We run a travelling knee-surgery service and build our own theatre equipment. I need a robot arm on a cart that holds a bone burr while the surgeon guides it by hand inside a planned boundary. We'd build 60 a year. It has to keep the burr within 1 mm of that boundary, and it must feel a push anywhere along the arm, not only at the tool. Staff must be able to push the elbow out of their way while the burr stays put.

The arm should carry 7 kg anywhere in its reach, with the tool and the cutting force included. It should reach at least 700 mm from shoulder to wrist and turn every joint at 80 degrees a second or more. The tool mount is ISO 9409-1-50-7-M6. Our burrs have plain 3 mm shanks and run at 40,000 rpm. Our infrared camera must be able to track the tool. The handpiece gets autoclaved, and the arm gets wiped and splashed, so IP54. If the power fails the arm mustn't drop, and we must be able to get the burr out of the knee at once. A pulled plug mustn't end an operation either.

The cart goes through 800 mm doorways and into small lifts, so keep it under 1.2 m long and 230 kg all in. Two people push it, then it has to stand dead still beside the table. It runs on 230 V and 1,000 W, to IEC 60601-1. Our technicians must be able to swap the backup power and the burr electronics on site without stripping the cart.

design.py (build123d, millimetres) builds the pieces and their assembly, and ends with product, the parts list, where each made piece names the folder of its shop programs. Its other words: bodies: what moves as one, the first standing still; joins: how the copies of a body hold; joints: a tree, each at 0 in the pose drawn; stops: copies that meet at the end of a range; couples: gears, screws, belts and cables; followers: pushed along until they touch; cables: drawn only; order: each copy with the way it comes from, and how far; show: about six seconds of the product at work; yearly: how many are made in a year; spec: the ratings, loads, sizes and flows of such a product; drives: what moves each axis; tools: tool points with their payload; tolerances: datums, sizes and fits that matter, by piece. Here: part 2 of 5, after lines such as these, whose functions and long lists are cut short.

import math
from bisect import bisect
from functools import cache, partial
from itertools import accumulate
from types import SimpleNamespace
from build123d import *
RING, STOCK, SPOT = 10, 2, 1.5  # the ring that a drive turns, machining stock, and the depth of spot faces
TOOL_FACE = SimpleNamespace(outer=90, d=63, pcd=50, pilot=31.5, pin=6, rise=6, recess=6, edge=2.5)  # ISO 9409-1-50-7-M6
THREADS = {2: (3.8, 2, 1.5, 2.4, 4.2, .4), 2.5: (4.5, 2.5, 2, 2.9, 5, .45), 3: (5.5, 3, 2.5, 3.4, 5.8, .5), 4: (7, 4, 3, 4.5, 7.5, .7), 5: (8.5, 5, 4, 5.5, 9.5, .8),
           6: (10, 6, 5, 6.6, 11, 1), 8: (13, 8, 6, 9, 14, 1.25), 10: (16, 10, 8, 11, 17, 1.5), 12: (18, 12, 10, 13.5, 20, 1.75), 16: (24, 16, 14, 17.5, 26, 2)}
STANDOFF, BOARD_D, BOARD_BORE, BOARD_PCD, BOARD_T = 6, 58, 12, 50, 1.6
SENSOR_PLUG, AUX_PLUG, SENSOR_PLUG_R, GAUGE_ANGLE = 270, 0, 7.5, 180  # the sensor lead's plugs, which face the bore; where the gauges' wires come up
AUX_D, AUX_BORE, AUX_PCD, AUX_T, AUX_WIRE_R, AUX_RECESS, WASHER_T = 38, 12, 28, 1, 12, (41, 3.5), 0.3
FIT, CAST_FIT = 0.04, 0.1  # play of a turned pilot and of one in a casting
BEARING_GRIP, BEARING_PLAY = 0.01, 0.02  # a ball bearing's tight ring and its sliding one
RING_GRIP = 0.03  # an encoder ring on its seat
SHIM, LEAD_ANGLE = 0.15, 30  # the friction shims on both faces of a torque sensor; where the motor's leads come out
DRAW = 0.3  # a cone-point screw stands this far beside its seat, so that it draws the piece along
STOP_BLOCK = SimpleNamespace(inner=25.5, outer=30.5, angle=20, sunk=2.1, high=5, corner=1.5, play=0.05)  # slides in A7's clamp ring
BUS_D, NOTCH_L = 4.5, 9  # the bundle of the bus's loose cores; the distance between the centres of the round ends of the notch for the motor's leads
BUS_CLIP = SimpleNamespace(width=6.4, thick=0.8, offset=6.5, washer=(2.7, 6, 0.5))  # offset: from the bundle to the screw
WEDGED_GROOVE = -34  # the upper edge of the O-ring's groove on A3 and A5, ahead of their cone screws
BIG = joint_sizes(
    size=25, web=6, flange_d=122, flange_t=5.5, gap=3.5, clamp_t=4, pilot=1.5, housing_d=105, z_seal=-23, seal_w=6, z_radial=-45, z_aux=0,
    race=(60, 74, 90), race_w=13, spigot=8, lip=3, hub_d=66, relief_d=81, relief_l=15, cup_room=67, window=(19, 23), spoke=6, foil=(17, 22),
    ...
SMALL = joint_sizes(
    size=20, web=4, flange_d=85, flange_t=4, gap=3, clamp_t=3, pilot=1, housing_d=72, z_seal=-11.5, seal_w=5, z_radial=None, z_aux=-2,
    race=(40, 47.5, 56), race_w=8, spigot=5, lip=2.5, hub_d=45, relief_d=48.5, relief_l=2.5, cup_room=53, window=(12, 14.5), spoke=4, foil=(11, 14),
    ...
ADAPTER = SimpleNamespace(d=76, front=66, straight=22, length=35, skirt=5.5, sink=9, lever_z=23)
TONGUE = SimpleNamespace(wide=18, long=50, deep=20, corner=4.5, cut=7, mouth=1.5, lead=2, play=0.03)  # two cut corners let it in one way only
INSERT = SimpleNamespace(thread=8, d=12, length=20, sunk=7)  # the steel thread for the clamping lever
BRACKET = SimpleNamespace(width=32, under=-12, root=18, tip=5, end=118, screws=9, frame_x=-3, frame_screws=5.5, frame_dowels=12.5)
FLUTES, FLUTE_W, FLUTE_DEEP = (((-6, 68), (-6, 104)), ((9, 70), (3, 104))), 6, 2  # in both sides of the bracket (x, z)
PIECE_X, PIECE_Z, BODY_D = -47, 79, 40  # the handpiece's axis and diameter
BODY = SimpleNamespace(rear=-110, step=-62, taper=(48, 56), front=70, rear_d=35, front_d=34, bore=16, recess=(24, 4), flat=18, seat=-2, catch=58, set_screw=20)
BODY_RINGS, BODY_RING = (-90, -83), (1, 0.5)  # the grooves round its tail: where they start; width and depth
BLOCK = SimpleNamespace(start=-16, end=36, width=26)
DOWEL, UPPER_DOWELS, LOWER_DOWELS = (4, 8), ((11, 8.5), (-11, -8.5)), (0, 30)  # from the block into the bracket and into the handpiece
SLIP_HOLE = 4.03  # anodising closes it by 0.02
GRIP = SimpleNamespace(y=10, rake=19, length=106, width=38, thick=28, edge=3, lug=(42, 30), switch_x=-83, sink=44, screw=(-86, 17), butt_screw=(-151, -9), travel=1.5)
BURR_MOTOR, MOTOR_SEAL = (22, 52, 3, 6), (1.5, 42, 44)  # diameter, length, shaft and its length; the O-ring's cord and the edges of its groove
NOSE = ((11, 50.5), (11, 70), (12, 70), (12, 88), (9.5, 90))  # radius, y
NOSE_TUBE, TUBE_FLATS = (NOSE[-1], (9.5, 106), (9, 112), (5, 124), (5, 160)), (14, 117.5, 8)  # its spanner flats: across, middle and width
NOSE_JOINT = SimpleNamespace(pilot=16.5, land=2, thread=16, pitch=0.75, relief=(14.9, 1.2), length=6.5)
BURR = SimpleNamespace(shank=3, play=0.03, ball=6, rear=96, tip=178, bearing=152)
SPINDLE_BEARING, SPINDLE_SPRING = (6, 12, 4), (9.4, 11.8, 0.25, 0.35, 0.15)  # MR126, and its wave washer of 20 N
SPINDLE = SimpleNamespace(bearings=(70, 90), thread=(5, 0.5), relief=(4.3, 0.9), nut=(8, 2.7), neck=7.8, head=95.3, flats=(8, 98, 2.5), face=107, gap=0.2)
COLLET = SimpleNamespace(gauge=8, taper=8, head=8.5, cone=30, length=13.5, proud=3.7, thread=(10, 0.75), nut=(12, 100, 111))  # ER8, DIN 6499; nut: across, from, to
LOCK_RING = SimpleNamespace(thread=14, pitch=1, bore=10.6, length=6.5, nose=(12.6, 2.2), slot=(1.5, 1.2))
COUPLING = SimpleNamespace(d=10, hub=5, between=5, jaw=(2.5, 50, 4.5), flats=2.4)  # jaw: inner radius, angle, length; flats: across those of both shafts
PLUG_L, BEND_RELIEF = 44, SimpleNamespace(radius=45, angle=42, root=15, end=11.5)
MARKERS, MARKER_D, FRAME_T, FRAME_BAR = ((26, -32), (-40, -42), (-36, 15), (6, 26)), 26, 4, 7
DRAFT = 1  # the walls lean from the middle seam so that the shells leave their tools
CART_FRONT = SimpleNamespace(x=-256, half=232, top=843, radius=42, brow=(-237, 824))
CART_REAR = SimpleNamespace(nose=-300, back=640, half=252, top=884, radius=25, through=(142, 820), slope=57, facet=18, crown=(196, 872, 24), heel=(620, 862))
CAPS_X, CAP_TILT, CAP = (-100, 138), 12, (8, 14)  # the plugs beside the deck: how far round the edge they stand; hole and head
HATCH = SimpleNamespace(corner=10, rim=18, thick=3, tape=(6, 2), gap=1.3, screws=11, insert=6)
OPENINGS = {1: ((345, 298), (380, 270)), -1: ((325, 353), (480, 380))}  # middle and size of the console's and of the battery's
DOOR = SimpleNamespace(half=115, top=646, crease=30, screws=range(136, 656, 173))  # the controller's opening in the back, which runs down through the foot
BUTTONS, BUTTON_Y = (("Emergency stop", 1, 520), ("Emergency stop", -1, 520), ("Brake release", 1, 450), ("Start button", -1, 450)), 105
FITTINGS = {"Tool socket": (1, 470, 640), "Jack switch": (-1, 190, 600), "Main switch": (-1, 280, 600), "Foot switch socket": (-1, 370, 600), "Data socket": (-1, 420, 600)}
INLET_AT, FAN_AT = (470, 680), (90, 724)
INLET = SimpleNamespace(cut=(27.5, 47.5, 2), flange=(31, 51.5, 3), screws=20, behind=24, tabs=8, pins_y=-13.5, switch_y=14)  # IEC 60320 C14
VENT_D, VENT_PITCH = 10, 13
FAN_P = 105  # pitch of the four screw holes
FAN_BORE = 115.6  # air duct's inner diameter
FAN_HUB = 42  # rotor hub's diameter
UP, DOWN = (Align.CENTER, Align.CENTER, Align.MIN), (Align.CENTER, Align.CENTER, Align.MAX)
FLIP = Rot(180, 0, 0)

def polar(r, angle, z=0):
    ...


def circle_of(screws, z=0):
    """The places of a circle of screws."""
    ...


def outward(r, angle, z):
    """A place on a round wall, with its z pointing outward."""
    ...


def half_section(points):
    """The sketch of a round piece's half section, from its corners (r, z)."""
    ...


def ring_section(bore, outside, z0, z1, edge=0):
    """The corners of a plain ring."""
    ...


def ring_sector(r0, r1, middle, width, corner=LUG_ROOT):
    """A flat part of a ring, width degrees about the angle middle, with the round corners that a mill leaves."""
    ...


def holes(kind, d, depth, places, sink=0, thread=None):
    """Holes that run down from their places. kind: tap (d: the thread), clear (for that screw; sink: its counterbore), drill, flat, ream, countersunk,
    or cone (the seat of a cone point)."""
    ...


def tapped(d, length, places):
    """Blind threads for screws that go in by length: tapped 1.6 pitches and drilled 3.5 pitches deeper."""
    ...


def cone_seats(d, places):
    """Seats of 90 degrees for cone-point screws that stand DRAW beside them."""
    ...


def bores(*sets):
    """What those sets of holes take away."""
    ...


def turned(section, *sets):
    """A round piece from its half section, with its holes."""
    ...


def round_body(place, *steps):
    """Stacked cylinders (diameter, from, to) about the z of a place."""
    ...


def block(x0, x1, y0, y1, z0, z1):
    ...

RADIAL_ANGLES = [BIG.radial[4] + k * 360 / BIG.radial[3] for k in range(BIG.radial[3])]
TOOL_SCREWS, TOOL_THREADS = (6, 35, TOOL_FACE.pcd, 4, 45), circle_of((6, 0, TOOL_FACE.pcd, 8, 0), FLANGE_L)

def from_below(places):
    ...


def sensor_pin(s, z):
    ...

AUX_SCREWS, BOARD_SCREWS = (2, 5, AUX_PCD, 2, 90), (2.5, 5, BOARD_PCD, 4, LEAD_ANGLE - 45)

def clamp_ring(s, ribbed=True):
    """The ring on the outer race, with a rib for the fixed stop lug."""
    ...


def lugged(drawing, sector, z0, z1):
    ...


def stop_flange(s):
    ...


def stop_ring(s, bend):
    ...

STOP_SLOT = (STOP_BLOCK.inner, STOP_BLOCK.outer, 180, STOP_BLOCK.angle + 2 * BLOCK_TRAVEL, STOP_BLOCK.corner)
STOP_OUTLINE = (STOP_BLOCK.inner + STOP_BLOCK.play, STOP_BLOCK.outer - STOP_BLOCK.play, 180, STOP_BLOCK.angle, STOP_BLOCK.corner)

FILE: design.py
def gear_housing(s, wedged=False):
    """The housing that holds the outer race and the circular spline in line. It is screwed to its link from behind, or wedged there by cone screws."""
    r, bore, pilot = s.housing_d / 2 - CAST_FIT / 2, s.cup_room / 2, s.ring_d / 2 + FIT / 2
    rear = [(r, s.z_back, 0.3), (pilot, s.z_back, 0.3)]
    sets = [tapped(s.clamp[0], s.clamp[1] - s.z_clamp + s.z_front, circle_of(s.clamp, s.z_front)),
            tapped(s.ring[0], s.ring[1] - s.z_ring + ring_heads(s), from_below(circle_of(s.ring, s.z_ring)))]
    if s.motor:
        sets.append(tapped(s.motor[0], s.motor[1] + s.motor[0] + 0.5 + s.z_mount - s.z_back, from_below(circle_of(s.motor, s.z_back))))
    if s.motor and not wedged:
        sets.append(tapped(s.mount[0], s.mount[1] - s.web + SPOT + s.z_mount - s.z_back, from_below(circle_of(s.mount, s.z_back))))
    if wedged:  # the cone seats lie on a smaller diameter, so that the seal's lip passes clear of them
        neck, ramp = s.radial[2] / 2, s.z_radial + 6
        rear = [(r, ramp + 1.5), (neck, ramp), (neck, s.z_back, 0.5), (pilot, s.z_back, 0.4)]
        sets.append(cone_seats(s.radial[0], [outward(neck, a, s.z_radial) for a in RADIAL_ANGLES]))
    return [(s.race[2] / 2, s.z_front, 0.4), (r, s.z_front, 0.5), *rear, (pilot, s.z_ring), (bore, s.z_ring), (bore, s.z_seat - s.relief_l),
            (s.relief_d / 2, s.z_seat - s.relief_l), (s.relief_d / 2, s.z_seat), (s.race[2] / 2, s.z_seat)], sets


def ring_heads(s):
    """The level on which the circular spline's screws bear."""
    return s.z_wave if s.motor else s.z_mount + s.ring[0] + 0.2


def seal_groove(s, wedged=False):
    """The groove for the O-ring that seals a gear housing in its link, squeezed by a fifth: root diameter, lower and upper edge."""
    cord, width, top = *s.o_ring[:2], WEDGED_GROOVE if wedged else s.o_ring[2]
    return s.housing_d - 1.6 * cord, top - width, top


def grooved(s, wedged=False):
    root, z0, z1 = seal_groove(s, wedged)
    with BuildPart() as housing:
        add(turned_from(gear_housing(s, wedged)))
        revolve(half_section(ring_section(root, s.housing_d, z0, z1)), Axis.Z, mode=Mode.SUBTRACT)
    return housing.part


def torque_sensor(s):
    """A spoked disc: the cup drives its hub, and its rim clamps the inner race to the output flange."""
    bore, pilot = s.tube[0] / 2 + 0.4, s.boss[0] / 2 - FIT / 2
    section = [(bore, s.z_split), (s.race[0] / 2, s.z_split, 0.5), (s.race[0] / 2, s.z_seat), (s.hub_d / 2, s.z_seat), (s.hub_d / 2, s.z_rim, 0.3), (s.window[0], s.z_rim),
               (s.window[0], s.z_cup + SHIM), (pilot, s.z_cup + SHIM), (pilot, s.z_cup - 1.5, 0.3), (bore, s.z_cup - 1.5)]
    return section, [holes("tap", s.sensor[0], s.z_split - s.z_rim + 1, circle_of(s.sensor, s.z_split)),
                     holes("tap", s.cup[0], s.z_split - s.z_cup + 1, circle_of(s.cup, s.z_split)),
                     holes("ream", 3, s.key / 2 + 0.8, [sensor_pin(s, s.z_split)])]


def sensor_windows(s):
    """Middle radius and width of the four slots between the spokes, and the angle that each keeps clear of a spoke's middle."""
    r, width = sum(s.window) / 2, s.window[1] - s.window[0]
    return r + 0.1, width - 0.2, math.degrees((s.spoke + width) / 2 / r)


def spoked(s):
    r, width, clear = sensor_windows(s)
    section, sets = torque_sensor(s)
    with BuildPart() as sensor:
        revolve(half_section(section), Axis.Z)
        with BuildSketch(Plane.XY.offset(s.z_split)):
            for k in range(4):
                SlotArc(Edge.make_three_point_arc(*(polar(r, 90 * k + a) for a in (clear, 45, 90 - clear))), width)
        extrude(amount=s.z_cup - s.z_split, mode=Mode.SUBTRACT)
        add(bores(*sets), mode=Mode.SUBTRACT)
    return sensor.part


def motor_housing(s):
    """The can for the stator, piloted on the circular spline. Its lip takes the wave generator's pull through the rotor's front bearing."""
    r, lip, seat, ring = s.housing_d / 2 - 0.1, s.ball[1] / 2 - 1.2, s.stator[0] / 2 + 0.025, (s.ball[1] + BEARING_PLAY) / 2
    pilot, thick = s.ring_d / 2 + FIT / 2, s.z_back - s.z_mount + 1
    if s.motor:
        front = [(pilot, s.z_wall), (pilot, s.z_back, 0.4), (r, s.z_back, 0.3)]
        sets = [holes("flat", THREADS[s.ring[0]][4], s.ring[0], circle_of(s.ring, s.z_wall)), holes("clear", s.mount[0], thick, from_below(circle_of(s.mount, s.z_mount))),
                holes("clear", s.motor[0], thick, from_below(circle_of(s.motor, s.z_mount)), s.motor[0] + 0.5)]
    else:  # it bears on the circular spline, clear of the gear housing
        front, thick = [(s.cup_room / 2, s.z_wall), (s.cup_room / 2, s.z_wave), (pilot, s.z_wave), (pilot, s.z_back - 0.5, 0.3), (r, s.z_back - 0.5)], s.z_wave - s.z_mount + 1
        sets = [holes("tap", s.mount[0], thick, from_below(circle_of(s.mount, s.z_mount))),
                holes("clear", s.ring[0], thick, from_below(circle_of(s.ring, s.z_mount)), ring_heads(s) - s.z_mount),
                holes("flat", THREADS[s.ring[0]][4], s.z_mount - s.z_end, from_below(circle_of(s.ring, s.z_end)))]  # flutes for the screws' heads
    section = [(lip, s.z_wall), *front, (r, s.z_mount, 0.5), (s.can_d / 2, s.z_mount), (s.can_d / 2, s.z_end, 0.3), (seat, s.z_end, 0.4), (seat, s.z_stack),
               (seat - s.rim + 0.6, s.z_stack), (seat - s.rim + 0.6, s.z_mount), (ring, s.z_mount, 0.3), (ring, s.z_wall - 1), (lip, s.z_wall - 1)]
    return section, [*sets, tapped(s.brake[0], s.brake[1] + s.brake_sink - s.brake_l - s.seat_t, from_below(circle_of(s.brake, s.z_end))),
                     holes("drill", s.lead, s.can_d / 2 - seat + 1, [outward(s.can_d / 2, LEAD_ANGLE, s.z_tail + 3)])]


def brake_seat(s):
    """The can's lid, with a spigot that centres the brake. Its wave washer sets the rotor forward with more than the wave generator's thrust."""
    lip, spigot, top, ring = s.tail[0] / 2 + 0.5, s.tail[0] / 2 + 2 - FIT / 2, s.z_ball + s.ball_w, (s.ball[1] + BEARING_PLAY) / 2
    section = [(ring, top, 0.3), (s.ball[1] / 2 + 3, top, 0.3), (s.ball[1] / 2 + 3, s.z_tail), (s.stator[0] / 2, s.z_tail, 0.3), (s.stator[0] / 2, s.z_end), (s.can_d / 2, s.z_end),
               (s.can_d / 2, s.z_brake, 0.3), (spigot, s.z_brake), (spigot, s.z_brake - 1.2, 0.3), (lip, s.z_brake - 1.2), (lip, s.z_brake + 1), (ring, s.z_brake + 1)]
    return section, [holes("clear", s.brake[0], s.seat_t + 1, from_below(circle_of(s.brake, s.z_brake)))]


def rotor_shaft(s):
    """The hollow shaft: wave generator, bearing, rotor, bearing, brake disc and encoder ring, in that order. The cable tube's bearing sits in its tail."""
    journal, seat, z_rotor, z_rear_ball = (s.ball[0] + BEARING_GRIP) / 2, s.stator[2] / 2 - 0.015, s.z_stack + 2, s.z_ball + s.ball_w
    steady, floor = (s.steady[0] - BEARING_GRIP) / 2, s.z_steady + s.steady[1]
    section = [(s.shaft_bore / 2, s.z_wave + 2), (journal, s.z_wave + 2, 0.3), (journal, s.z_mount), (journal + 1, s.z_mount), (journal + 1, z_rotor + 1.5),
               (seat + 1, z_rotor + 1.5), (seat + 1, z_rotor),
               (seat, z_rotor), (seat, z_rotor - s.stack - 4, 0.4), (journal + 1, z_rotor - s.stack - 4), (journal + 1, z_rear_ball), (journal, z_rear_ball),
               (journal, s.z_ball + 0.3), (s.tail[0] / 2, s.z_ball + 0.3 + s.tail[0] / 2 - journal),
               (s.tail[0] / 2, s.z_rear + 2), (s.tail[2] / 2, s.z_rear + 2), (s.tail[2] / 2, s.z_rear - 1.5, 0.3), (steady, s.z_rear - 1.5, 0.3), (steady, floor),
               (steady - 1, floor), (steady - 1, floor + 0.5), (s.shaft_bore / 2, floor + 0.5)]
    return section, [tapped(s.wave[0], s.wave[1] + s.wave[0] + 2 - s.ring_w, circle_of(s.wave, s.z_wave + 2))]


def flatted(s):
    section, sets = rotor_shaft(s)
    with BuildPart() as shaft:
        revolve(half_section(section), Axis.Z)
        with Locations([(0, way * (s.tail[1] / 2 + 2), s.z_brake - 0.5) for way in (1, -1)]):
            Box(s.tail[0], 4, s.brake_l, align=DOWN, mode=Mode.SUBTRACT)  # two flats drive the brake disc
        add(bores(*sets), mode=Mode.SUBTRACT)
    return shaft.part


def cable_tube(s):
    """The tube that turns with the output: it shields the cables and carries the output encoder's ring, next to a sealed bearing that also keeps the grease in."""
    outside, bore, end, seat = (d / 2 for d in s.tube)
    shoulder, journal, step = s.z_split + s.spigot / 2, end - BEARING_PLAY / 2, s.z_steady + s.steady[1] + 0.5
    return [(bore, s.z_aux - 0.5), (end, s.z_aux - 0.5, 0.3), (end, shoulder), (outside, shoulder), (outside, step), (journal, step), (journal, s.z_rear - 2),
            (seat, s.z_rear - 2), (seat, s.z_rear - 3.6, 0.2), (bore, s.z_rear - 3.6)], []


def turned_from(drawing):
    return turned(drawing[0], *drawing[1])


def make_output_flange_25():
    return stop_flange(BIG)


def make_output_flange_20():
    return stop_flange(SMALL)


def make_roll_clamp_ring_25():
    return stop_ring(BIG, bend=False)


def make_bend_clamp_ring_25():
    return stop_ring(BIG, bend=True)


def make_roll_clamp_ring_20():
    return lugged(clamp_ring(SMALL, ribbed=False), STOP_SLOT, SMALL.z_clamp - STOP_BLOCK.sunk, SMALL.z_clamp)


def make_stop_block():
    with BuildPart() as stop:
        extrude(ring_sector(*STOP_OUTLINE), STOP_BLOCK.high, dir=(0, 0, 1))
    return stop.part


def make_bend_clamp_ring_20():
    return stop_ring(SMALL, bend=True)


def make_gear_housing_25():
    return grooved(BIG)


def make_wedged_gear_housing_25():
    return grooved(BIG, wedged=True)


def make_gear_housing_20():
    return grooved(SMALL)


def make_torque_sensor_25():
    return spoked(BIG)


def make_torque_sensor_20():
    return spoked(SMALL)


def make_motor_housing_25():
    return turned_from(motor_housing(BIG))


def make_motor_housing_20():
    return turned_from(motor_housing(SMALL))


def make_brake_seat_25():
    return turned_from(brake_seat(BIG))


def make_brake_seat_20():
    return turned_from(brake_seat(SMALL))


def make_rotor_shaft_25():
    return flatted(BIG)


def make_rotor_shaft_20():
    return flatted(SMALL)


def make_cable_tube_25():
    return turned_from(cable_tube(BIG))


def make_cable_tube_20():
    return turned_from(cable_tube(SMALL))


def make_drive_board():
    with BuildPart() as board:
        with BuildSketch():
            Circle(BOARD_D / 2)
            Circle(BOARD_BORE / 2, mode=Mode.SUBTRACT)
            with PolarLocations(BOARD_PCD / 2, BOARD_SCREWS[3], 45):
                Circle(1.35, mode=Mode.SUBTRACT)
        extrude(amount=BOARD_T)
    return board.part


def make_auxiliary_board():
    with BuildPart() as board:
        with BuildSketch():
            Circle(AUX_D / 2)
            Circle(AUX_BORE / 2, mode=Mode.SUBTRACT)
            with Locations(circle_of(AUX_SCREWS)):
                Circle(1.1, mode=Mode.SUBTRACT)
            with Locations(polar(AUX_WIRE_R, GAUGE_ANGLE)[:2]):
                Circle(1.25, mode=Mode.SUBTRACT)  # the gauges' wires come up here
        extrude(amount=AUX_T)
    return board.part


# ---------------------------------------------------------------- bought parts of a drive
def roller_ring(s, inner):
    """One ring of the crossed roller bearing; the row of rollers is drawn as a ridge on the inner one."""
    (bore, pitch, outside), mid, h = (d / 2 for d in s.race), s.z_race - s.race_w / 2, s.race_w / 4
    if inner:
        return turned([(bore, s.z_race, 0.4), (pitch - 0.3, s.z_race), (pitch - 0.3, mid + h), (pitch + h - 0.05, mid), (pitch - 0.3, mid - h), (pitch - 0.3, s.z_seat),
                       (bore, s.z_seat, 0.4)])
    return turned([(outside, s.z_race, 0.4), (pitch + 0.3, s.z_race), (pitch + 0.3, mid + h), (pitch + h, mid), (pitch + 0.3, mid - h), (pitch + 0.3, s.z_seat),
                   (outside, s.z_seat, 0.4)])


def ball_ring(bore, outside, width, inner):
    """One ring of a sealed ball bearing; the outer one takes in the seals, and the row of balls is a ridge on the inner one."""
    part = bore + (outside - bore) * 0.33
    row = [(part / 2, width * 0.3), (part / 2 + width / 6, width / 2), (part / 2, width * 0.7)]
    if inner:
        return turned([(bore / 2, 0, 0.2), (part / 2, 0), *row, (part / 2, width), (bore / 2, width, 0.2)])
    seal = outside / 2 - (outside - bore) / 6
    return turned([(part / 2 + 0.03, 0.3), (seal, 0.3), (seal, 0), (outside / 2, 0, 0.2), (outside / 2, width, 0.2), (seal, width), (seal, width - 0.3),
                   (part / 2 + 0.03, width - 0.3),
                   *((r + 0.03, z) for r, z in row[::-1])])


def circular_spline(s):
    # its fine teeth are left smooth
    return turned(ring_section(s.cup_d + 0.1, s.ring_d, s.z_wave, s.z_ring, 0.4), holes("clear", s.ring[0], s.ring_w + 1, circle_of(s.ring, s.z_ring)))


def flexspline(s):
    r, (bore, boss, thick) = s.cup_d / 2 - 0.2, s.boss
    section = [(bore / 2, s.z_cup), (r - 0.3, s.z_cup, 1.5), (r - 0.3, s.z_ring + 1), (r, s.z_ring), (r, s.z_wave), (r - 0.9, s.z_wave), (r - 0.9, s.z_cup - 0.6, 1.2),
               (boss / 2, s.z_cup - 0.6), (boss / 2, s.z_cup - thick), (bore / 2, s.z_cup - thick)]
    return turned(section, holes("clear", s.cup[0], thick + 1, circle_of(s.cup, s.z_cup)))


def wave_generator(s):
    r, race = s.cup_d / 2 - 1.2, s.cup_d * 0.41
    section = [(s.shaft_bore / 2, s.z_ring), (race - 1.5, s.z_ring), (race - 1.5, s.z_ring - 1.5), (race + 1.5, s.z_ring - 1.5), (race + 1.5, s.z_ring), (r, s.z_ring, 0.4),
               (r, s.z_wave, 0.4),
               (s.ball[0] / 2 + 0.01, s.z_wave), (s.ball[0] / 2 + 0.01, s.z_wave + 2), (s.shaft_bore / 2, s.z_wave + 2)]
    return turned(section, holes("clear", s.wave[0], s.ring_w, circle_of(s.wave, s.z_ring), s.wave[0]))


def stator_stack(s):
    with BuildPart() as stack:
        revolve(half_section(ring_section(s.stator[1], s.stator[0], s.z_stack - s.stack, s.z_stack)), Axis.Z)
        with Locations((0, 0, s.z_stack)), PolarLocations(s.stator[1] / 2, 18):
            Box(2.4, 1.2, s.stack, align=DOWN, mode=Mode.SUBTRACT)  # slot mouths
    return stack.part


def stator_windings(s):
    with BuildPart() as windings:
        for z in (s.z_stack, s.z_stack - s.stack - s.coil):
            revolve(half_section(ring_section(s.stator[1] + 2.6, s.stator[0] - 2 * s.rim, z, z + s.coil, 0.8)), Axis.Z)
    return windings.part


def magnet_rotor(s):
    with BuildPart() as rotor:
        revolve(half_section(ring_section(s.stator[2], s.stator[1] - 1.2, s.z_stack - s.stack - 2, s.z_stack + 2)), Axis.Z)
        with Locations((0, 0, s.z_stack + 2)), PolarLocations(s.stator[1] / 2 - 0.6, 20):
            Box(3, 0.5, s.stack + 4, align=DOWN, mode=Mode.SUBTRACT)  # between the magnets
    return rotor.part


def brake_body(s):
    """Pressure plate, armature and magnet, with the slot in which the disc runs."""
    bore, slot = s.tail[0] / 2 + 2, s.can_d * 0.37
    section = [(bore, s.z_brake), (s.can_d / 2, s.z_brake), (s.can_d / 2, s.z_rear, 0.8), (bore, s.z_rear), (bore, s.z_brake - 3.7), (slot, s.z_brake - 3.7),
               (slot, s.z_brake - 1.3), (bore, s.z_brake - 1.3)]
    return turned(section, holes("clear", s.brake[0], s.brake_l + 1, from_below(circle_of(s.brake, s.z_rear)), s.brake_sink),
                  holes("flat", 2.5, 5.5, from_below(circle_of(BOARD_SCREWS, s.z_rear))))


def brake_disc(s):
    with BuildPart() as disc:
        with BuildSketch(Plane.XY.offset(s.z_brake - 1.5)):
            Circle(s.can_d * 0.37 - 1)
            with BuildSketch(mode=Mode.SUBTRACT):
                Circle(s.tail[0] / 2 + 0.03)
                Rectangle(s.tail[0] + 1, s.tail[1] + 0.06, mode=Mode.INTERSECT)
        extrude(amount=-2)
    return disc.part


def motor_encoder_ring(s):
    """Both encoder rings are pressed on. A puller behind this one's rim draws them off together."""
    z, bore, hub = s.z_rear, (s.tail[2] - RING_GRIP) / 2, s.tail[0] / 2 + 1
    return turned([(bore, z + 2), (hub, z + 2), (hub, z - 0.5), (18.5, z - 0.5), (18.5, z - 2), (21, z - 2), (21, z - 3.6), (15.5, z - 3.6), (15.5, z - 1.5), (bore, z - 1.5)])


def output_encoder_ring(s):
    return turned(ring_section(s.tube[3] - RING_GRIP, 28, s.z_rear - 3.6, s.z_rear - 2))


def read_head():
    with BuildPart() as head:
        Box(5, 8, 2, align=DOWN)
    return head.part


def gauge_foil(s):
    return turned(ring_section(2 * s.foil[0], 2 * s.foil[1], s.z_split, s.z_split + 0.4))


def lip_seal(s):
    """As sold: its rim and its lip stand into the bore and the housing that squeeze them. It goes on over a fitting sleeve."""
    outer, lip, z0, z1 = s.flange_d / 2 + 0.15, s.housing_d / 2 - 0.45, s.z_seal - s.seal_w, s.z_seal
    return turned([(outer, z0), (outer, z1, 0.5), (outer - 1.5, z1), (outer - 1.5, z0 + 1.2), (lip + 2.3, z0 + 1.2), (lip + 1.9, z1 - 1), (lip, z1 - 1.8), (lip + 1.3, z0)])


def lead_bush(s):
    """The rubber bush in which the motor's leads leave the can."""
    return turned(ring_section(s.lead - 1.2, s.lead + 0.2, s.stator[0] / 2 - s.can_d / 2 + 0.1, -0.1))


def tube_bush(s):
    """The bush that keeps the cables off the tube's mouth."""
    r, rim = s.tube[1] / 2, s.tube[2] / 2 - 0.1
    return turned([(r - 0.5, 0.1, 0.3), (rim, 0.1), (rim, -0.5), (r + 0.08, -0.5), (r + 0.08, -6, 0.2), (r - 0.5, -6)])


def cup_shim(s):
    return turned(ring_section(s.boss[0], 2 * s.window[0], s.z_cup, s.z_cup + SHIM), holes("clear", s.cup[0], 1, circle_of(s.cup, s.z_cup + SHIM)))


def flange_shim(s):
    """Its thickness is picked so that the sensor's rim squeezes the inner race by 0.03."""
    top = s.z_split + SHIM
    return turned(ring_section(2 * s.window[1], s.race[0] - 0.6, s.z_split, top), holes("clear", s.sensor[0], 1, circle_of(s.sensor, top)),
                  holes("clear", 3, 1, [sensor_pin(s, top)]))


def wave_washer(spring, top, waves=4):
    """It is drawn at its free height, in a room whose upper face lies at top."""
    bore, outside, sheet, high, squeeze = spring
    wave = (high + squeeze - sheet) / 2
    rims = [Edge.make_spline([polar(d / 2, a, wave * (1 + math.cos(math.radians(waves * a)))) for a in range(0, 360, 36 // waves)], periodic=True) for d in (bore, outside)]
    with BuildPart() as washer:
        extrude(Pos(0, 0, top - high - squeeze / 2) * Face.make_surface_from_curves(*rims), sheet, dir=(0, 0, 1))
    return washer.part


def bus_clip():
    """It stands on its screw's seat, drawn shut; the bundle runs along x."""
    c, r = BUS_CLIP, BUS_D / 2 + BUS_CLIP.thick
    with BuildPart() as clip:
        with BuildSketch():
            Rectangle(c.width, c.offset, align=(Align.CENTER, Align.MAX))
            Circle(c.width / 2)
            Circle(THREADS[2.5][3] / 2, mode=Mode.SUBTRACT)
        extrude(amount=2 * c.thick)
        with Locations(Pos(0, -c.offset, r) * Rot(0, 90, 0)):
            Cylinder(r, c.width)
            Cylinder(BUS_D / 2, c.width, mode=Mode.SUBTRACT)
    return clip.part

def clip_seat(r, angle, z):
    """The place of a clip on a post, turned so that its bundle runs straight away from the drive's axis."""
    return Pos(*polar(r, angle, z)) * Rot(0, 0, angle - math.degrees(math.asin(BUS_CLIP.offset / r)))


def o_ring(bore, cord):
    with BuildPart() as ring:
        Torus((bore + cord) / 2, cord / 2)
    return ring.part


def standoff(d, across, length, stud, depth):
    with BuildPart() as post:
        with BuildSketch():
            RegularPolygon(across / 2, 6, major_radius=False)
        extrude(amount=length)
        Cylinder(d / 2, stud, align=DOWN)
        with Locations((0, 0, length)):
            Cylinder(d / 2, depth, align=DOWN, mode=Mode.SUBTRACT)
    return post.part


def screw(standard, d, length):
    head, high, key = THREADS[d][:3]
    side = {"ISO4762": [(d / 2, 0), (head / 2, 0), (head / 2, high, d / 12), (0, high)], "ISO10642": [(d / 2, -0.62 * d), (1.12 * d, 0), (0, 0)],
            "ISO7380": [(d / 2, 0), (0.95 * d, 0), (0.86 * d, 0.22 * d), (0.38 * d, 0.55 * d), (0, 0.55 * d)], "ISO4026": [(d / 2, 0), (0, 0)]}[standard]
    with BuildPart() as piece:
        revolve(half_section([(0, -length), (d / 2, -length, 0.12 * d), *side]), Axis.Z)
        with BuildSketch(Plane.XY.offset(side[-1][1])):
            RegularPolygon((key if standard == "ISO4762" else d / 2) / 2, 6, major_radius=False)
        extrude(amount=-0.4 * d, mode=Mode.SUBTRACT)
    return piece.part


def cone_point(d):
    """The corners of a screw's point of 90 degrees, whose full diameter lies at z = 0."""
    return [(0, -0.375 * d), (d / 8, -0.375 * d), (d / 2, 0)]


def cone_screw():
    d, top = BIG.radial[0], BIG.radial[1] - 0.375 * BIG.radial[0]
    with BuildPart() as piece:
        revolve(half_section([*cone_point(d), (d / 2, top, 0.8), (0, top)]), Axis.Z)
        with BuildSketch(Plane.XY.offset(top)):
            RegularPolygon(d / 4, 6, major_radius=False)
        extrude(amount=-0.6 * d, mode=Mode.SUBTRACT)
    return piece.part


def dowel(d, length):
    return turned([(0, 0), (d / 2, 0, d / 10), (d / 2, length, d / 10), (0, length)])


# ================================================================ the tool
ALONG_BURR = Pos(PIECE_X, 0, PIECE_Z) * Rot(-90, 0, 0)  # round pieces of the handpiece have their z along the burr
FROM_TOP = Rot(0, 90, 0)
ADAPTER_SECTION = [(0, 0), (TOOL_FACE.d / 2 + FIT / 2, 0), (TOOL_FACE.d / 2 + FIT / 2, -ADAPTER.skirt, 0.5), (ADAPTER.d / 2, -ADAPTER.skirt, 0.5),
                   (ADAPTER.d / 2, ADAPTER.straight), (ADAPTER.front / 2, ADAPTER.length, 1), (0, ADAPTER.length)]
SLEEVE = SimpleNamespace(bore=6.4, d=8, flange=11.6, thick=1, length=ADAPTER.length - ADAPTER.sink)  # takes the screws' squeeze off the plastic
LEVER_AT = Pos(ADAPTER.d / 2, 0, ADAPTER.lever_z) * FROM_TOP
ADAPTER_HOLES = [holes("flat", 12, ADAPTER.sink + SLEEVE.thick, circle_of(TOOL_SCREWS, ADAPTER.length)),
                 holes("drill", SLEEVE.d, ADAPTER.length + 1, circle_of(TOOL_SCREWS, ADAPTER.length)),
                 holes("ream", TOOL_FACE.pin, 9, [Pos(TOOL_FACE.pcd / 2, 0, 0) * FLIP]),
                 holes("tap", INSERT.d, (ADAPTER.d - TONGUE.wide) / 2 + 1, [LEVER_AT])]
TONGUE_X, TONGUE_Z = TONGUE.wide / 2 - TONGUE.play, ADAPTER.length - TONGUE.deep


def tongue_outline(less=0):
    x, y, r, cut = TONGUE.wide / 2 - less, TONGUE.long / 2 - less, TONGUE.corner, TONGUE.cut
    return rounded_outline([(-x, -y, r), (x - cut, -y, r), (x, cut - y, r), (x, y - cut, r), (x - cut, y, r), (-x, y, r)])


def make_tool_adapter():  # the insulating half of the tool coupling
    with BuildPart() as adapter:
        revolve(half_section(ADAPTER_SECTION), Axis.Z)
        extrude(Pos(0, 0, TONGUE_Z) * tongue_outline(), TONGUE.deep, dir=(0, 0, 1), mode=Mode.SUBTRACT)
        chamfer(adapter.faces().sort_by(Axis.Z)[-1].inner_wires()[0].edges(), TONGUE.mouth)
        add(bores(*ADAPTER_HOLES), mode=Mode.SUBTRACT)
    return adapter.part


def bracket_outline(foot):
    """The bracket from the side (x, z), down to the level foot."""
    return Plane.XZ * rounded_outline([
        (-TONGUE_X, foot, 0), (TONGUE_X, foot, 0), (TONGUE_X, ADAPTER.length + 3, 6.5), (BRACKET.root, ADAPTER.length + 16, 20), (BRACKET.root, PIECE_Z + 8, 40),
        (BRACKET.tip, BRACKET.end, 3), (BRACKET.under, BRACKET.end, 2), (BRACKET.under, ADAPTER.length + 9, 4), (-TONGUE_X, ADAPTER.length + 3, 6.5)])


BRACKET_WINDOW = (3, 56, 14)
BRACKET_SINK, DOWEL_DEPTH = 13, DOWEL[1] / 2 + 0.8
FRAME_SCREWS, FRAME_DOWELS = ([(BRACKET.frame_x, way * y) for way in (1, -1)] for y in (BRACKET.frame_screws, BRACKET.frame_dowels))
BRACKET_HOLES = [holes("clear", 4, 40, [Pos(BRACKET.root, way * BRACKET.screws, PIECE_Z) * FROM_TOP for way in (1, -1)], BRACKET_SINK),
                 tapped(3, 6, [Pos(x, y, BRACKET.end) for x, y in FRAME_SCREWS]), holes("ream", 3, 6.8, [Pos(x, y, BRACKET.end) for x, y in FRAME_DOWELS]),
                 holes("ream", SLIP_HOLE, DOWEL_DEPTH, [Pos(BRACKET.under, y, PIECE_Z + z) * FROM_TOP * FLIP for y, z in UPPER_DOWELS]),
                 cone_seats(INSERT.thread, [Pos(TONGUE_X, 0, ADAPTER.lever_z + DRAW) * FROM_TOP])]  # the lever wedges the tongue onto the socket's floor and back wall


def rounded_outline(corners):
    """A flat outline from its corners (x, y, radius)."""
    face = Face(Wire.make_polygon([(x, y) for x, y, _ in corners]))
    for x, y, r in corners:
        if r:
            face = face.fillet_2d(r, [face.vertices().sort_by_distance((x, y, 0))[0]])
    return face


def make_tool_bracket():
    with BuildPart() as bracket:
        extrude(Pos(0, 0, TONGUE_Z) * tongue_outline(TONGUE.play), TONGUE.deep + 0.5, dir=(0, 0, 1))
        chamfer(bracket.faces().sort_by(Axis.Z)[0].edges(), TONGUE.lead)
        extrude(bracket_outline(ADAPTER.length), BRACKET.width / 2, both=True)
        with BuildSketch(*(Plane.XZ.offset(way * BRACKET.width / 2) for way in (1, -1))):
            for ends in FLUTES:
                SlotArc(Edge.make_line(*ends), FLUTE_W)
        extrude(amount=FLUTE_DEEP, both=True, mode=Mode.SUBTRACT)
        with BuildSketch(Plane.XZ), Locations(BRACKET_WINDOW[:2]):
            Circle(BRACKET_WINDOW[2] / 2)
        extrude(amount=BRACKET.width, both=True, mode=Mode.SUBTRACT)
        add(bores(*BRACKET_HOLES), mode=Mode.SUBTRACT)
    return bracket.part


BLOCK_FOOT = PIECE_X + BODY.flat
BLOCK_OUTLINE = [(BLOCK.start, -BLOCK.width / 2, 5), (BLOCK.end, -BLOCK.width / 2, 5), (BLOCK.end, BLOCK.width / 2, 5), (BLOCK.start, BLOCK.width / 2, 5)]
BLOCK_H = BRACKET.under - BLOCK_FOOT
BLOCK_SCREW = Pos(LOWER_DOWELS[0], -BLOCK.width / 2, 3) * Rot(90, 0, 0)  # a set screw on one dowel keeps the block on the handpiece
BLOCK_HOLES = [holes("clear", 4, BLOCK_H + 1, [Pos(way * BRACKET.screws, 0, BLOCK_H) for way in (1, -1)]),
               holes("ream", DOWEL[0], DOWEL_DEPTH, [*(Pos(x, y, BLOCK_H) for x, y in UPPER_DOWELS), *(Pos(x, 0) * FLIP for x in LOWER_DOWELS)]),
               holes("tap", 3, BLOCK.width / 2, [BLOCK_SCREW])]


def make_mount_block():
    with BuildPart() as riser:
        extrude(rounded_outline(BLOCK_OUTLINE), BLOCK_H)
        add(bores(*BLOCK_HOLES), mode=Mode.SUBTRACT)
    return riser.part


RAKE = math.tan(math.radians(GRIP.rake))
GRIP_TOP = PIECE_X - BODY.flat
GRIP_BOLT = Pos(GRIP_TOP, GRIP.y, 0) * Rot(0, 0, GRIP.rake) * Rot(0, -90, 0)  # up the middle of the grip, with z toward its butt
GRIP_WIRE, WIRE_WAY = ((26, -4.5), (-6, -6)), 2.5  # the groove for the trigger's wires in the grip's top (y, z)
IN_BODY = ALONG_BURR.inverse() * Pos(0, 0, PIECE_Z)
BODY_SECTION = [(BODY.bore / 2, BODY.rear + BODY.recess[1], 0.4), (BODY.recess[0] / 2, BODY.rear + BODY.recess[1]), (BODY.recess[0] / 2, BODY.rear, 0.5),
                (BODY.rear_d / 2, BODY.rear, 2), (BODY.rear_d / 2, BODY.step), (BODY_D / 2, BODY.step + 3), (BODY_D / 2, BODY.taper[0]), (BODY.front_d / 2, BODY.taper[1]),
                (BODY.front_d / 2, BODY.front, 2), (BURR_MOTOR[0] / 2 + FIT / 2, BODY.front, 0.4), (BURR_MOTOR[0] / 2 + FIT / 2, BODY.seat), (BODY.bore / 2, BODY.seat)]
BODY_GROOVE, MOTOR_FACE = (BURR_MOTOR[0] + 1.6 * MOTOR_SEAL[0], *MOTOR_SEAL[1:]), BODY.seat + BURR_MOTOR[1]
BODY_FLATS = ((1, BLOCK.start - 0.2, BLOCK.end + 0.2), (-1, GRIP.y - GRIP.width / 2 - 2, GRIP.lug[0] + 1))  # side, from, to
BODY_HOLES = [holes("tap", 4, BODY.flat - 7, [Pos(BODY.flat, 0, way * BRACKET.screws) * FROM_TOP for way in (1, -1)]), holes("tap", 5, 13, [IN_BODY * GRIP_BOLT * Pos(0, 0, 1)]),
              holes("tap", 5, 8, [outward(BODY.front_d / 2, 90, BODY.catch)]), holes("tap", 4, 9, [outward(BODY.flat, 0, BODY.set_screw)]),
              holes("drill", WIRE_WAY, 15, [IN_BODY * Pos(GRIP_TOP, *GRIP_WIRE[1]) * Rot(0, -90, 0)]),
              holes("ream", SLIP_HOLE, DOWEL_DEPTH, [Pos(BODY.flat, 0, y) * FROM_TOP for y in LOWER_DOWELS])]


def make_handpiece_body():
    with BuildPart() as body:
        revolve(half_section(BODY_SECTION), Axis.Z)
        revolve(half_section(ring_section(BURR_MOTOR[0], *BODY_GROOVE)), Axis.Z, mode=Mode.SUBTRACT)
        for z in BODY_RINGS:
            revolve(half_section(ring_section(BODY.rear_d - 2 * BODY_RING[1], BODY_D, z, z + BODY_RING[0])), Axis.Z, mode=Mode.SUBTRACT)
        for side, start, end in BODY_FLATS:
            with Locations((side * (BODY.flat + 2), 0, start)):
                Box(4, BODY_D, end - start, align=UP, mode=Mode.SUBTRACT)
        add(bores(*BODY_HOLES), mode=Mode.SUBTRACT)
    return body.part


def on_grip(down, across):
    """A point on the grip's front (across = 1) or back (-1) edge, that far below its top."""
    return GRIP_TOP - down, GRIP.y + across * GRIP.width / 2 - down * RAKE


GRIP_OUTLINE = [(*on_grip(0, -1), 0), (*on_grip(GRIP.length - 15, -1), 4), (*on_grip(GRIP.length, 1), 4), (*on_grip(GRIP.lug[1], 1), 6.5),
                (GRIP_TOP - GRIP.lug[1], GRIP.lug[0], 7), (GRIP_TOP, GRIP.lug[0], 0)]
GRIP_HOLES = [holes("clear", 5, 111, [GRIP_BOLT * Pos(0, 0, 109)], 109 - GRIP.sink), holes("drill", 10, 19, [Pos(GRIP.switch_x, GRIP.lug[0], 0) * Rot(-90, 0, 0)]),
              holes("drill", WIRE_WAY, GRIP_TOP - GRIP.switch_x - 1, [Pos(GRIP_TOP, *GRIP_WIRE[0]) * FROM_TOP]), tapped(4, 6, [Pos(*GRIP.screw, -GRIP.thick / 2) * FLIP]),
              holes("flat", THREADS[2][4], 2, [Pos(*GRIP.butt_screw, -GRIP.thick / 2) * FLIP]), tapped(2, 6, [Pos(*GRIP.butt_screw, 2 - GRIP.thick / 2) * FLIP])]


def make_grip():
    with BuildPart() as grip:
        extrude(rounded_outline(GRIP_OUTLINE), GRIP.thick / 2, both=True)
        sides = [e for f in grip.faces().filter_by(Plane.XY) for e in f.edges() if e.center().X < GRIP_TOP - 0.1]
        fillet(sides, GRIP.edge)
        with BuildSketch(Plane.YZ.offset(GRIP_TOP)):
            SlotArc(Edge.make_line(*GRIP_WIRE), WIRE_WAY + 0.5)
        extrude(amount=-WIRE_WAY, mode=Mode.SUBTRACT)
        add(bores(*GRIP_HOLES), mode=Mode.SUBTRACT)
    return grip.part


# The burr butts on the floor of a collet chuck that turns with it, inside the nose tube. The spindle's rear bearing takes the plunge, and its front one the pull.
# A hard pull lays the wave washer flat on the nose's lip; the spacer is faced to suit its bearings and nose, so that this takes 0.08 to 0.12 of travel.
# To change the burr, the tube is unscrewed and slid 12 forward on the shank, which bares the spindle's flats and the collet's nut for two flat spanners.
# Drawn to 4 N m, the nut makes the collet hold 800 N and 1.2 N m.
BURR_SEAT, SPINDLE_SEAT = (7 - BEARING_GRIP) / 2, (SPINDLE_BEARING[1] + BEARING_PLAY) / 2  # for the ball bearing 683 at the tip, and for the spindle's two
LOCK_SCREW = (8, 1, NOSE_TUBE[-1][1] - BURR.bearing - 3)  # shuts the tip's bearing in: thread, pitch, length
NOSE_SEAM, SHOULDER = NOSE[-1][1], SPINDLE.bearings[1] + SPINDLE_BEARING[2]
NOSE_END, NOSE_LIP, PILOT_END = NOSE_SEAM + NOSE_JOINT.length, SHOULDER + SPINDLE_SPRING[3], NOSE_SEAM + NOSE_JOINT.land
RING_THREAD_END, TUBE_THREAD_END, CHUCK_ROOM = SPINDLE.bearings[0] - 1.6 * LOCK_RING.pitch, NOSE_END + 2 * NOSE_JOINT.pitch, COLLET.nut[2] + 1
LIP_BORE, RING_CORE, TUBE_CORE, TUBE_BORE = COLLET.thread[0] + 2 * SPINDLE.gap, LOCK_RING.thread - LOCK_RING.pitch, NOSE_JOINT.thread - NOSE_JOINT.pitch, 5
NOSE_SECTION = [(RING_CORE / 2, NOSE[0][1], 0.7), (*NOSE[0], 0.5), *NOSE[1:], (NOSE_JOINT.pilot / 2 - 0.01, NOSE_SEAM), (NOSE_JOINT.pilot / 2 - 0.01, PILOT_END),
                (NOSE_JOINT.thread / 2, PILOT_END), (NOSE_JOINT.thread / 2, NOSE_END, 0.5), (LIP_BORE / 2, NOSE_END), (LIP_BORE / 2, NOSE_LIP), (SPINDLE_SEAT, NOSE_LIP),
                (SPINDLE_SEAT, SPINDLE.bearings[0]), (RING_CORE / 2, SPINDLE.bearings[0])]
NOSE_HOLES = [cone_seats(5, [outward(NOSE[0][0], 90, BODY.catch + DRAW)])]
TUBE_SECTION = [(NOSE_JOINT.pilot / 2, NOSE_SEAM, 0.3), (*NOSE_TUBE[0], 0.3), *NOSE_TUBE[1:-1], (*NOSE_TUBE[-1], 0.3), (BURR_SEAT, NOSE_TUBE[-1][1]), (BURR_SEAT, BURR.bearing),
                (TUBE_BORE / 2, BURR.bearing), (TUBE_BORE / 2, CHUCK_ROOM), (TUBE_CORE / 2, CHUCK_ROOM), (TUBE_CORE / 2, PILOT_END + 1), (NOSE_JOINT.pilot / 2, PILOT_END + 0.3)]
RING_REAR, RING_NOSE = SPINDLE.bearings[0] - LOCK_RING.length, SPINDLE.bearings[0] - LOCK_RING.nose[1]
LOCK_RING_SECTION = [(LOCK_RING.bore / 2, RING_REAR), (LOCK_RING.thread / 2, RING_REAR, 0.6), (LOCK_RING.thread / 2, RING_NOSE - 0.7), (LOCK_RING.nose[0] / 2, RING_NOSE),
                     (LOCK_RING.nose[0] / 2, SPINDLE.bearings[0]), (LOCK_RING.bore / 2, SPINDLE.bearings[0])]
SPINDLE_SPACER = ring_section(SPINDLE_BEARING[0] + 0.03, SPINDLE.neck, SPINDLE.bearings[0] + SPINDLE_BEARING[2], SPINDLE.bearings[1])
SHAFT_END, SPINDLE_JOURNAL = MOTOR_FACE + BURR_MOTOR[3], SPINDLE_BEARING[0] + BEARING_GRIP / 2  # k5
TAIL = SHAFT_END + COUPLING.between
NUT_THREAD, JOURNAL = TAIL + COUPLING.hub + 0.5, SPINDLE.bearings[0] + 0.4  # where they start on the spindle
SHAFT_FLATS, TAIL_FLATS = ((COUPLING.flats, z, 3) for z in (SHAFT_END - COUPLING.hub / 2, TAIL + COUPLING.hub / 2))


def flats(across, middle, width):
    """What two opposite flats take off a round piece; they leave it in balance."""
    return [block(*sorted((side * across / 2, side * 15)), -15, 15, middle - width / 2, middle + width / 2) for side in (1, -1)]


def make_nose():
    with BuildPart() as nose:
        revolve(half_section(NOSE_SECTION), Axis.Z)
        revolve(half_section(ring_section(NOSE_JOINT.relief[0], NOSE_JOINT.pilot, PILOT_END, PILOT_END + NOSE_JOINT.relief[1])), Axis.Z, mode=Mode.SUBTRACT)
        add(round_body(Pos(), (LOCK_RING.thread, NOSE[0][1], RING_THREAD_END)), mode=Mode.SUBTRACT)
        add(bores(*NOSE_HOLES), mode=Mode.SUBTRACT)
    return nose.part


def make_nose_tube():
    tip = NOSE_TUBE[-1][1]
    with BuildPart() as tube:
        revolve(half_section(TUBE_SECTION), Axis.Z)
        add([round_body(Pos(), (NOSE_JOINT.thread, PILOT_END, TUBE_THREAD_END)), round_body(Pos(), (LOCK_SCREW[0], tip - LOCK_SCREW[2], tip))], mode=Mode.SUBTRACT)
        add(flats(*TUBE_FLATS), mode=Mode.SUBTRACT)
    return tube.part


def collet_taper(z):
    """The radius of the collet's seat at that level."""
    return COLLET.gauge / 2 - (SPINDLE.face - z) * math.tan(math.radians(COLLET.taper))


def spindle_section(stock=0):
    """With stock, as it is turned: tail, journal and taper are ground in one holding."""
    tail, screwed_r, journal, head = BURR_MOTOR[2] / 2 + stock, SPINDLE.thread[0] / 2, SPINDLE_JOURNAL / 2 + stock, COLLET.thread[0] / 2
    return [(0, TAIL), (tail, TAIL, 0.3 + stock), (tail, NUT_THREAD), (screwed_r, NUT_THREAD, 0.3), (screwed_r, JOURNAL), (journal, JOURNAL, 0.3 + stock), (journal, SHOULDER),
            (SPINDLE.neck / 2, SHOULDER), (SPINDLE.neck / 2, SPINDLE.head), (head, SPINDLE.head), (head, SPINDLE.face, 0.5), (collet_taper(SPINDLE.face) - stock, SPINDLE.face),
            (collet_taper(BURR.rear) - stock, BURR.rear), (0, BURR.rear)]


def make_spindle():
    with BuildPart() as spindle:
        revolve(half_section(spindle_section()), Axis.Z)
        revolve(half_section(ring_section(SPINDLE.relief[0], SPINDLE.neck, JOURNAL - SPINDLE.relief[1], JOURNAL)), Axis.Z, mode=Mode.SUBTRACT)
        add(flats(*TAIL_FLATS) + flats(*SPINDLE.flats), mode=Mode.SUBTRACT)
    return spindle.part


def make_spindle_spacer():
    return turned(SPINDLE_SPACER)


def make_lock_ring():
    with BuildPart() as ring:
        revolve(half_section(LOCK_RING_SECTION), Axis.Z)
        with Locations((0, 0, RING_REAR)):
            Box(LOCK_RING.thread, *LOCK_RING.slot, align=UP, mode=Mode.SUBTRACT)  # for a tubular key
    return ring.part


def motor_shaft():
    with BuildPart() as shaft:
        with Locations((0, 0, SHAFT_END)):
            Cylinder(BURR_MOTOR[2] / 2, SHAFT_END - BODY.seat - 20, align=DOWN)
        add(flats(*SHAFT_FLATS), mode=Mode.SUBTRACT)
    return shaft.part


HUB_SCREWS = [outward(COUPLING.d / 2, angle, -COUPLING.hub / 2) for angle in (0, 180)]


def coupling_hub():
    """Its jaws stand on z = 0."""
    inner, angle, length = COUPLING.jaw
    with BuildPart() as hub:
        revolve(half_section(ring_section(BURR_MOTOR[2], COUPLING.d, -COUPLING.hub, 0)), Axis.Z)
        for middle in (45, 225):
            extrude(ring_sector(inner, COUPLING.d / 2, middle, angle, 0.3), length, dir=(0, 0, 1))
        add(bores(holes("flat", 2, COUPLING.d / 2, HUB_SCREWS)), mode=Mode.SUBTRACT)
    return hub.part


def coupling_spider():
    """As sold: the jaws squeeze its arms, so that it has no backlash."""
    inner, angle, length = COUPLING.jaw
    with BuildPart() as spider:
        Cylinder(COUPLING.d / 2 - 0.1, length, align=UP)
        for middle in range(45, 360, 90):
            extrude(ring_sector(inner + 0.04, COUPLING.d, middle, angle - 1, 0.3), length, dir=(0, 0, 1), mode=Mode.SUBTRACT)
    return spider.part


COLLET_FRONT = SPINDLE.face + COLLET.proud
COLLET_RIM = COLLET_FRONT - 1.9


def collet_cone(z):
    """The radius of the face on which the nut drives the collet home."""
    return COLLET.head / 2 - (z - COLLET_RIM) * math.tan(math.radians(COLLET.cone))


def collet():
    """It is drawn closed on the burr's shank. The nut's ring that draws it out by its groove is left off"""
    bore, rear, groove = (BURR.shank - BURR.play) / 2 - 0.02, COLLET_FRONT - COLLET.length, (SPINDLE.face + 0.3, COLLET_RIM - 0.3)
    with BuildPart() as piece:
        revolve(half_section([(bore, rear), (collet_taper(rear), rear), (collet_taper(groove[0]), groove[0]), *((3.4, z) for z in groove), (COLLET.head / 2, groove[1]),
                              (COLLET.head / 2, COLLET_RIM), (collet_cone(COLLET_FRONT), COLLET_FRONT), (bore, COLLET_FRONT)]), Axis.Z)
        for z, first in ((rear + 2, 0), (rear - 1.5, 45)):  # slit from both ends in turn
            with Locations((0, 0, z)), PolarLocations(COLLET.head / 2, 4, first):
                Box(COLLET.head, 0.25, COLLET.length, align=UP, mode=Mode.SUBTRACT)
    return piece.part


def collet_nut():
    (across, rear, front), bore = COLLET.nut, COLLET.thread[0] / 2
    with BuildPart() as piece:
        revolve(half_section([(bore, rear), (0.56 * across, rear, 0.5), (0.56 * across, front, 1.5), (collet_cone(front), front), (COLLET.head / 2, COLLET_RIM), (bore, COLLET_RIM)]), Axis.Z)
        with BuildSketch(Plane.XY.offset(rear)):
            RegularPolygon(across / 2, 6, major_radius=False)
        extrude(amount=front - rear, mode=Mode.INTERSECT)
    return piece.part


def burr():
    r, centre = (BURR.shank - BURR.play) / 2, BURR.tip - BURR.ball / 2
    with BuildPart() as cutter:
        revolve(half_section([(0, BURR.rear), (r, BURR.rear, 0.4), (r, centre), (0, centre)]), Axis.Z)
        with Locations((0, 0, centre)):
            Sphere(BURR.ball / 2)
            with PolarLocations(BURR.ball / 2, 6):
                Box(2.2, 0.8, BURR.ball, rotation=(20, 0, 0), mode=Mode.SUBTRACT)  # flutes
    return cutter.part


def lock_screw():
    d, _, length = LOCK_SCREW
    with BuildPart() as piece:
        revolve(half_section([(0, 0), (d / 2, 0, 0.3), (d / 2, 1.7 - length), (3.4, 1.7 - length), (3.4, -length), (2.8, -length), (2.8, 0.5 - length), (0, 0.5 - length)]), Axis.Z)
        with BuildSketch():
            RegularPolygon(d / 4, 6, major_radius=False)
        extrude(amount=-length, mode=Mode.SUBTRACT)
    return piece.part


def thumb_screw():
    with BuildPart() as piece:
        revolve(half_section([*cone_point(5), (2.5, 8), (6, 8), (6, 12, 0.6), (3, 12), (3, 11), (0, 11)]), Axis.Z)
        with Locations((0, 0, 8)), PolarLocations(6.4, 12):
            Cylinder(0.9, 4, align=UP, mode=Mode.SUBTRACT)
    return piece.part


FRAME_BARS = [*zip(MARKERS, MARKERS[1:] + MARKERS[:1]), ((BRACKET.frame_x, -34), (BRACKET.frame_x, 22))]
FRAME_HOLES = [holes("ream", 3, FRAME_T + 2, [Pos(x, y, FRAME_T) for x, y in FRAME_DOWELS])]


def make_marker_frame():
    with BuildPart() as frame:
        with BuildSketch():
            for a, b in FRAME_BARS:
                SlotArc(Edge.make_line(a, b), FRAME_BAR + 3 * (a[0] == b[0]))
            with Locations(MARKERS):
                Circle(7)
            offset(amount=1)
            offset(amount=-1)  # rounds the inner corners
            with Locations(MARKERS):
                Circle(2.2, mode=Mode.SUBTRACT)
            with Locations(FRAME_SCREWS):
                Circle(1.75, mode=Mode.SUBTRACT)
        extrude(amount=FRAME_T)
        add(bores(*FRAME_HOLES), mode=Mode.SUBTRACT)
    return frame.part


MARKER_POST, MARKER_THREAD = [(0, 0), (3, 0), (3, 6), (3.4, 6.6), (2.6, 8), (0, 8)], 5.5  # the marker snaps over its bead


def marker():
    with BuildPart() as lens:
        revolve(half_section([(0, 0), (6, 0), (MARKER_D / 2, 5, 1), (MARKER_D / 2, 7.5, 0.6), (0, 7.5)]), Axis.Z)
        with Locations((0, 0, 9)):
            Sphere(5.75)
        revolve(half_section(MARKER_POST), Axis.Z, mode=Mode.SUBTRACT)
    return lens.part


def burr_motor():
    d, length, shaft, _ = BURR_MOTOR
    return turned([(0, BODY.seat), (d / 2, BODY.seat, 0.5), (d / 2, BODY.seat + length, 0.5), (shaft / 2 + 0.02, BODY.seat + length), (shaft / 2 + 0.02, BODY.seat + 20),
                   (0, BODY.seat + 20)])


PLUG_NOSE = [(6, -2), (6, 2), (6.4, 2), (6, 4), (6, 10), (0, 10)]  # with its latch, from the floor of the handpiece's recess


def handpiece_socket():
    spigot = BODY.bore / 2 - 0.02
    return turned([(0, 14), (spigot, 14, 0.5), (spigot, 0), (11, 0), (11, -2, 0.5), *PLUG_NOSE])


def handpiece_plug():
    grooves = [p for z in (-20, -25) for p in ((8.5, z), (8, z - 0.5), (8.5, z - 1))]
    return turned([*PLUG_NOSE[::-1], (8.5, -2, 0.4), *grooves, (8.5, -32, 0.6), (7.8, -32), (7.8, -PLUG_L, 0.3), (0, -PLUG_L)])


def round_bend(radius, angle):
    """Where a cable that runs along -z stands after a bend toward x."""
    return Pos(radius, 0) * Rot(0, -angle, 0) * Pos(-radius, 0)


def along_relief(share):
    """A place on the bend relief's middle line."""
    return Pos(0, 0, -PLUG_L) * round_bend(BEND_RELIEF.radius, share * BEND_RELIEF.angle)


def bend_relief():
    with BuildPart() as relief:
        for share in (0, 0.25, 0.5, 0.75, 1):
            with BuildSketch(Plane(along_relief(share))):
                Circle((BEND_RELIEF.root + share * (BEND_RELIEF.end - BEND_RELIEF.root)) / 2)
        loft()
    return relief.part


def trigger_case():
    floor = -4 - GRIP.travel
    return turned([(0, -13), (4.98, -13, 0.4), (4.98, 0), (7, 0), (7, 2), (3.05, 2), (3.05, -2), (4.05, -2), (4.05, floor), (0, floor)])


def trigger():
    return turned([(0, -4), (4, -4), (4, -2), (3, -2), (3, 6), (7.5, 7), (7.5, 11, 1.5), (0, 11)])


def sleeve():
    s, r = SLEEVE, SLEEVE.d / 2 - 0.05
    return turned([(s.bore / 2, 0), (r, 0, 0.3), (r, s.length - s.thick), (s.flange / 2, s.length - s.thick), (s.flange / 2, s.length), (s.bore / 2, s.length)])


LEVER_THREAD = 30


def clamp_lever():
    with BuildPart() as lever:
        top, r = LEVER_THREAD, INSERT.thread / 2
        revolve(half_section([*cone_point(INSERT.thread), (r, top), (7, top), (7, top + 5, 1), (0, top + 5)]), Axis.Z)
        with BuildSketch(Plane.XY.offset(top + 1.5)):
            SlotArc(Edge.make_line((0, 0), (20, 0)), 8)
        extrude(amount=3)
    return lever.part


# ================================================================ the cart
LEAN = math.tan(math.radians(DRAFT))


def drafted(point, angle):
    """A wall of a cart shell, through a point (x, z) on the cart's middle plane, whose normal rises by angle from +x. It leans in toward the side."""
    x, z, _ = polar(1, angle)
    return Vector(point[0], 0, point[1]), Vector(x, -LEAN, z).normalized()


def front_walls():
    return [drafted((CART_FRONT.x, 0), 180), drafted((0, CART_FRONT.top), 90), drafted((400, 0), 0), (Vector(0, -CART_FRONT.half, 0), Vector(0, -1, 0)),
            drafted(CART_FRONT.brow, 135)]


def rear_walls():
    c = CART_REAR
    slant = drafted(c.through, 90 + c.slope)
    facet = Vector(*polar(math.sin(math.radians(c.facet)), 90 + c.slope))
    return [drafted((c.nose, 0), 180), slant, drafted(c.crown[:2], 90 + c.crown[2]), drafted((0, c.top), 90), drafted(c.heel, 45), drafted((c.back, 0), 0),
            (Vector(0, -c.half, 0), Vector(0, -1, 0)),
            (Vector(c.through[0], -CART_FRONT.half - 2, c.through[1]), Vector(facet.X, -math.cos(math.radians(c.facet)), facet.Y))]


@cache
def cart_body(less=0):
    """The near half of the cart's outside; with less, of its inside. It runs on past the middle plane and the foot."""
    bodies = []
    for walls, radius in ((front_walls(), CART_FRONT.radius), (rear_walls(), CART_REAR.radius)):
        core = block(-400, 800, -400, 60, 40 + radius, 1000)
        for point, normal in walls:
            core = core.split(Plane(point - normal * radius, z_dir=normal), Keep.BOTTOM)
        bodies.append(core.offset_3d([], radius - less, kind=Kind.ARC))
    return bodies[0].fuse(bodies[1])


def on_wall(wall, x=None, y=0, z=None, side=1):
    """The place on a wall that lies at y and x or z, with its z pointing out; side -1: on the far shell."""
    point, n = wall
    p = Vector(x or 0, y, z or 0)
    free = Vector(1, 0, 0) if x is None else Vector(0, 0, 1)
    p += free * ((point - p).dot(n) / free.dot(n))
    return Plane((p.X, side * p.Y, p.Z), z_dir=(n.X, side * n.Y, n.Z)).location


def on_side(x, z, side):
    return Plane((x, -side * CART_REAR.half, z), x_dir=(side, 0, 0), z_dir=(0, -side, 0)).location


def top_place(x, y, side):
    return on_wall(rear_walls()[3], x=x, y=-y, side=side)


def fitting_place(name):
    side, x, z = FITTINGS[name]
    return on_side(x, z, side)


def cap_place(x, side):
    y = CART_FRONT.half - CART_FRONT.radius
    return Pos(x, -side * y, CART_FRONT.top - y * LEAN - CART_FRONT.radius) * Rot(side * CAP_TILT, 0, 0) * Pos(0, 0, CART_FRONT.radius)


def back_place(y, z, side):
    return on_wall(rear_walls()[5], y=-y, z=z, side=side)


INLET_PLACE, BUSH_WALL = on_side(*INLET_AT, -1), 2
DOOR_PLACE = Plane((CART_REAR.back, 0, 0), x_dir=(0, 1, 0), z_dir=(1, 0, 0)).location
INLET_SCREWS = [Pos(way * INLET.screws, 0) for way in (1, -1)]
FAN_SCREWS = [Pos(a * FAN_P / 2, b * FAN_P / 2) for a in (1, -1) for b in (1, -1)]
VENTS = [Pos(i * VENT_PITCH, k * VENT_PITCH) for i in range(-4, 5) for k in range(-4, 5) if FAN_HUB / 2 < VENT_PITCH * math.hypot(i, k) < (FAN_BORE - VENT_D) / 2]


def inlet_cut_out():
    with BuildSketch(Plane(INLET_PLACE)) as cut:
        RectangleRounded(*INLET.cut)
    return cut.sketch.face()


def hatch_place(side):
    return on_side(*OPENINGS[side][0], side)


def hatch_opening(side):
    with BuildSketch(Plane(hatch_place(side))) as cut:
        RectangleRounded(*OPENINGS[side][1], HATCH.corner)
    return cut.sketch.face()


def hatch_screws(side):
    x, y = (size / 2 + HATCH.screws for size in OPENINGS[side][1])
    return [Pos(a * x, b * y) for a in (-1, 0, 1) for b in (-1, 0, 1) if a or b]


def door_screws(side):
    return [Rot(0, -side * DRAFT, 0) * Pos(-side * (DOOR.half + HATCH.screws), z) for z in DOOR.screws]


def panel_places(side):
    """The buttons and fittings of one shell, each with its place."""
    return [*((name, top_place(x, BUTTON_Y, side)) for name, shell, x in BUTTONS if shell == side), *((name, fitting_place(name)) for name in FITTINGS if FITTINGS[name][0] == side)]
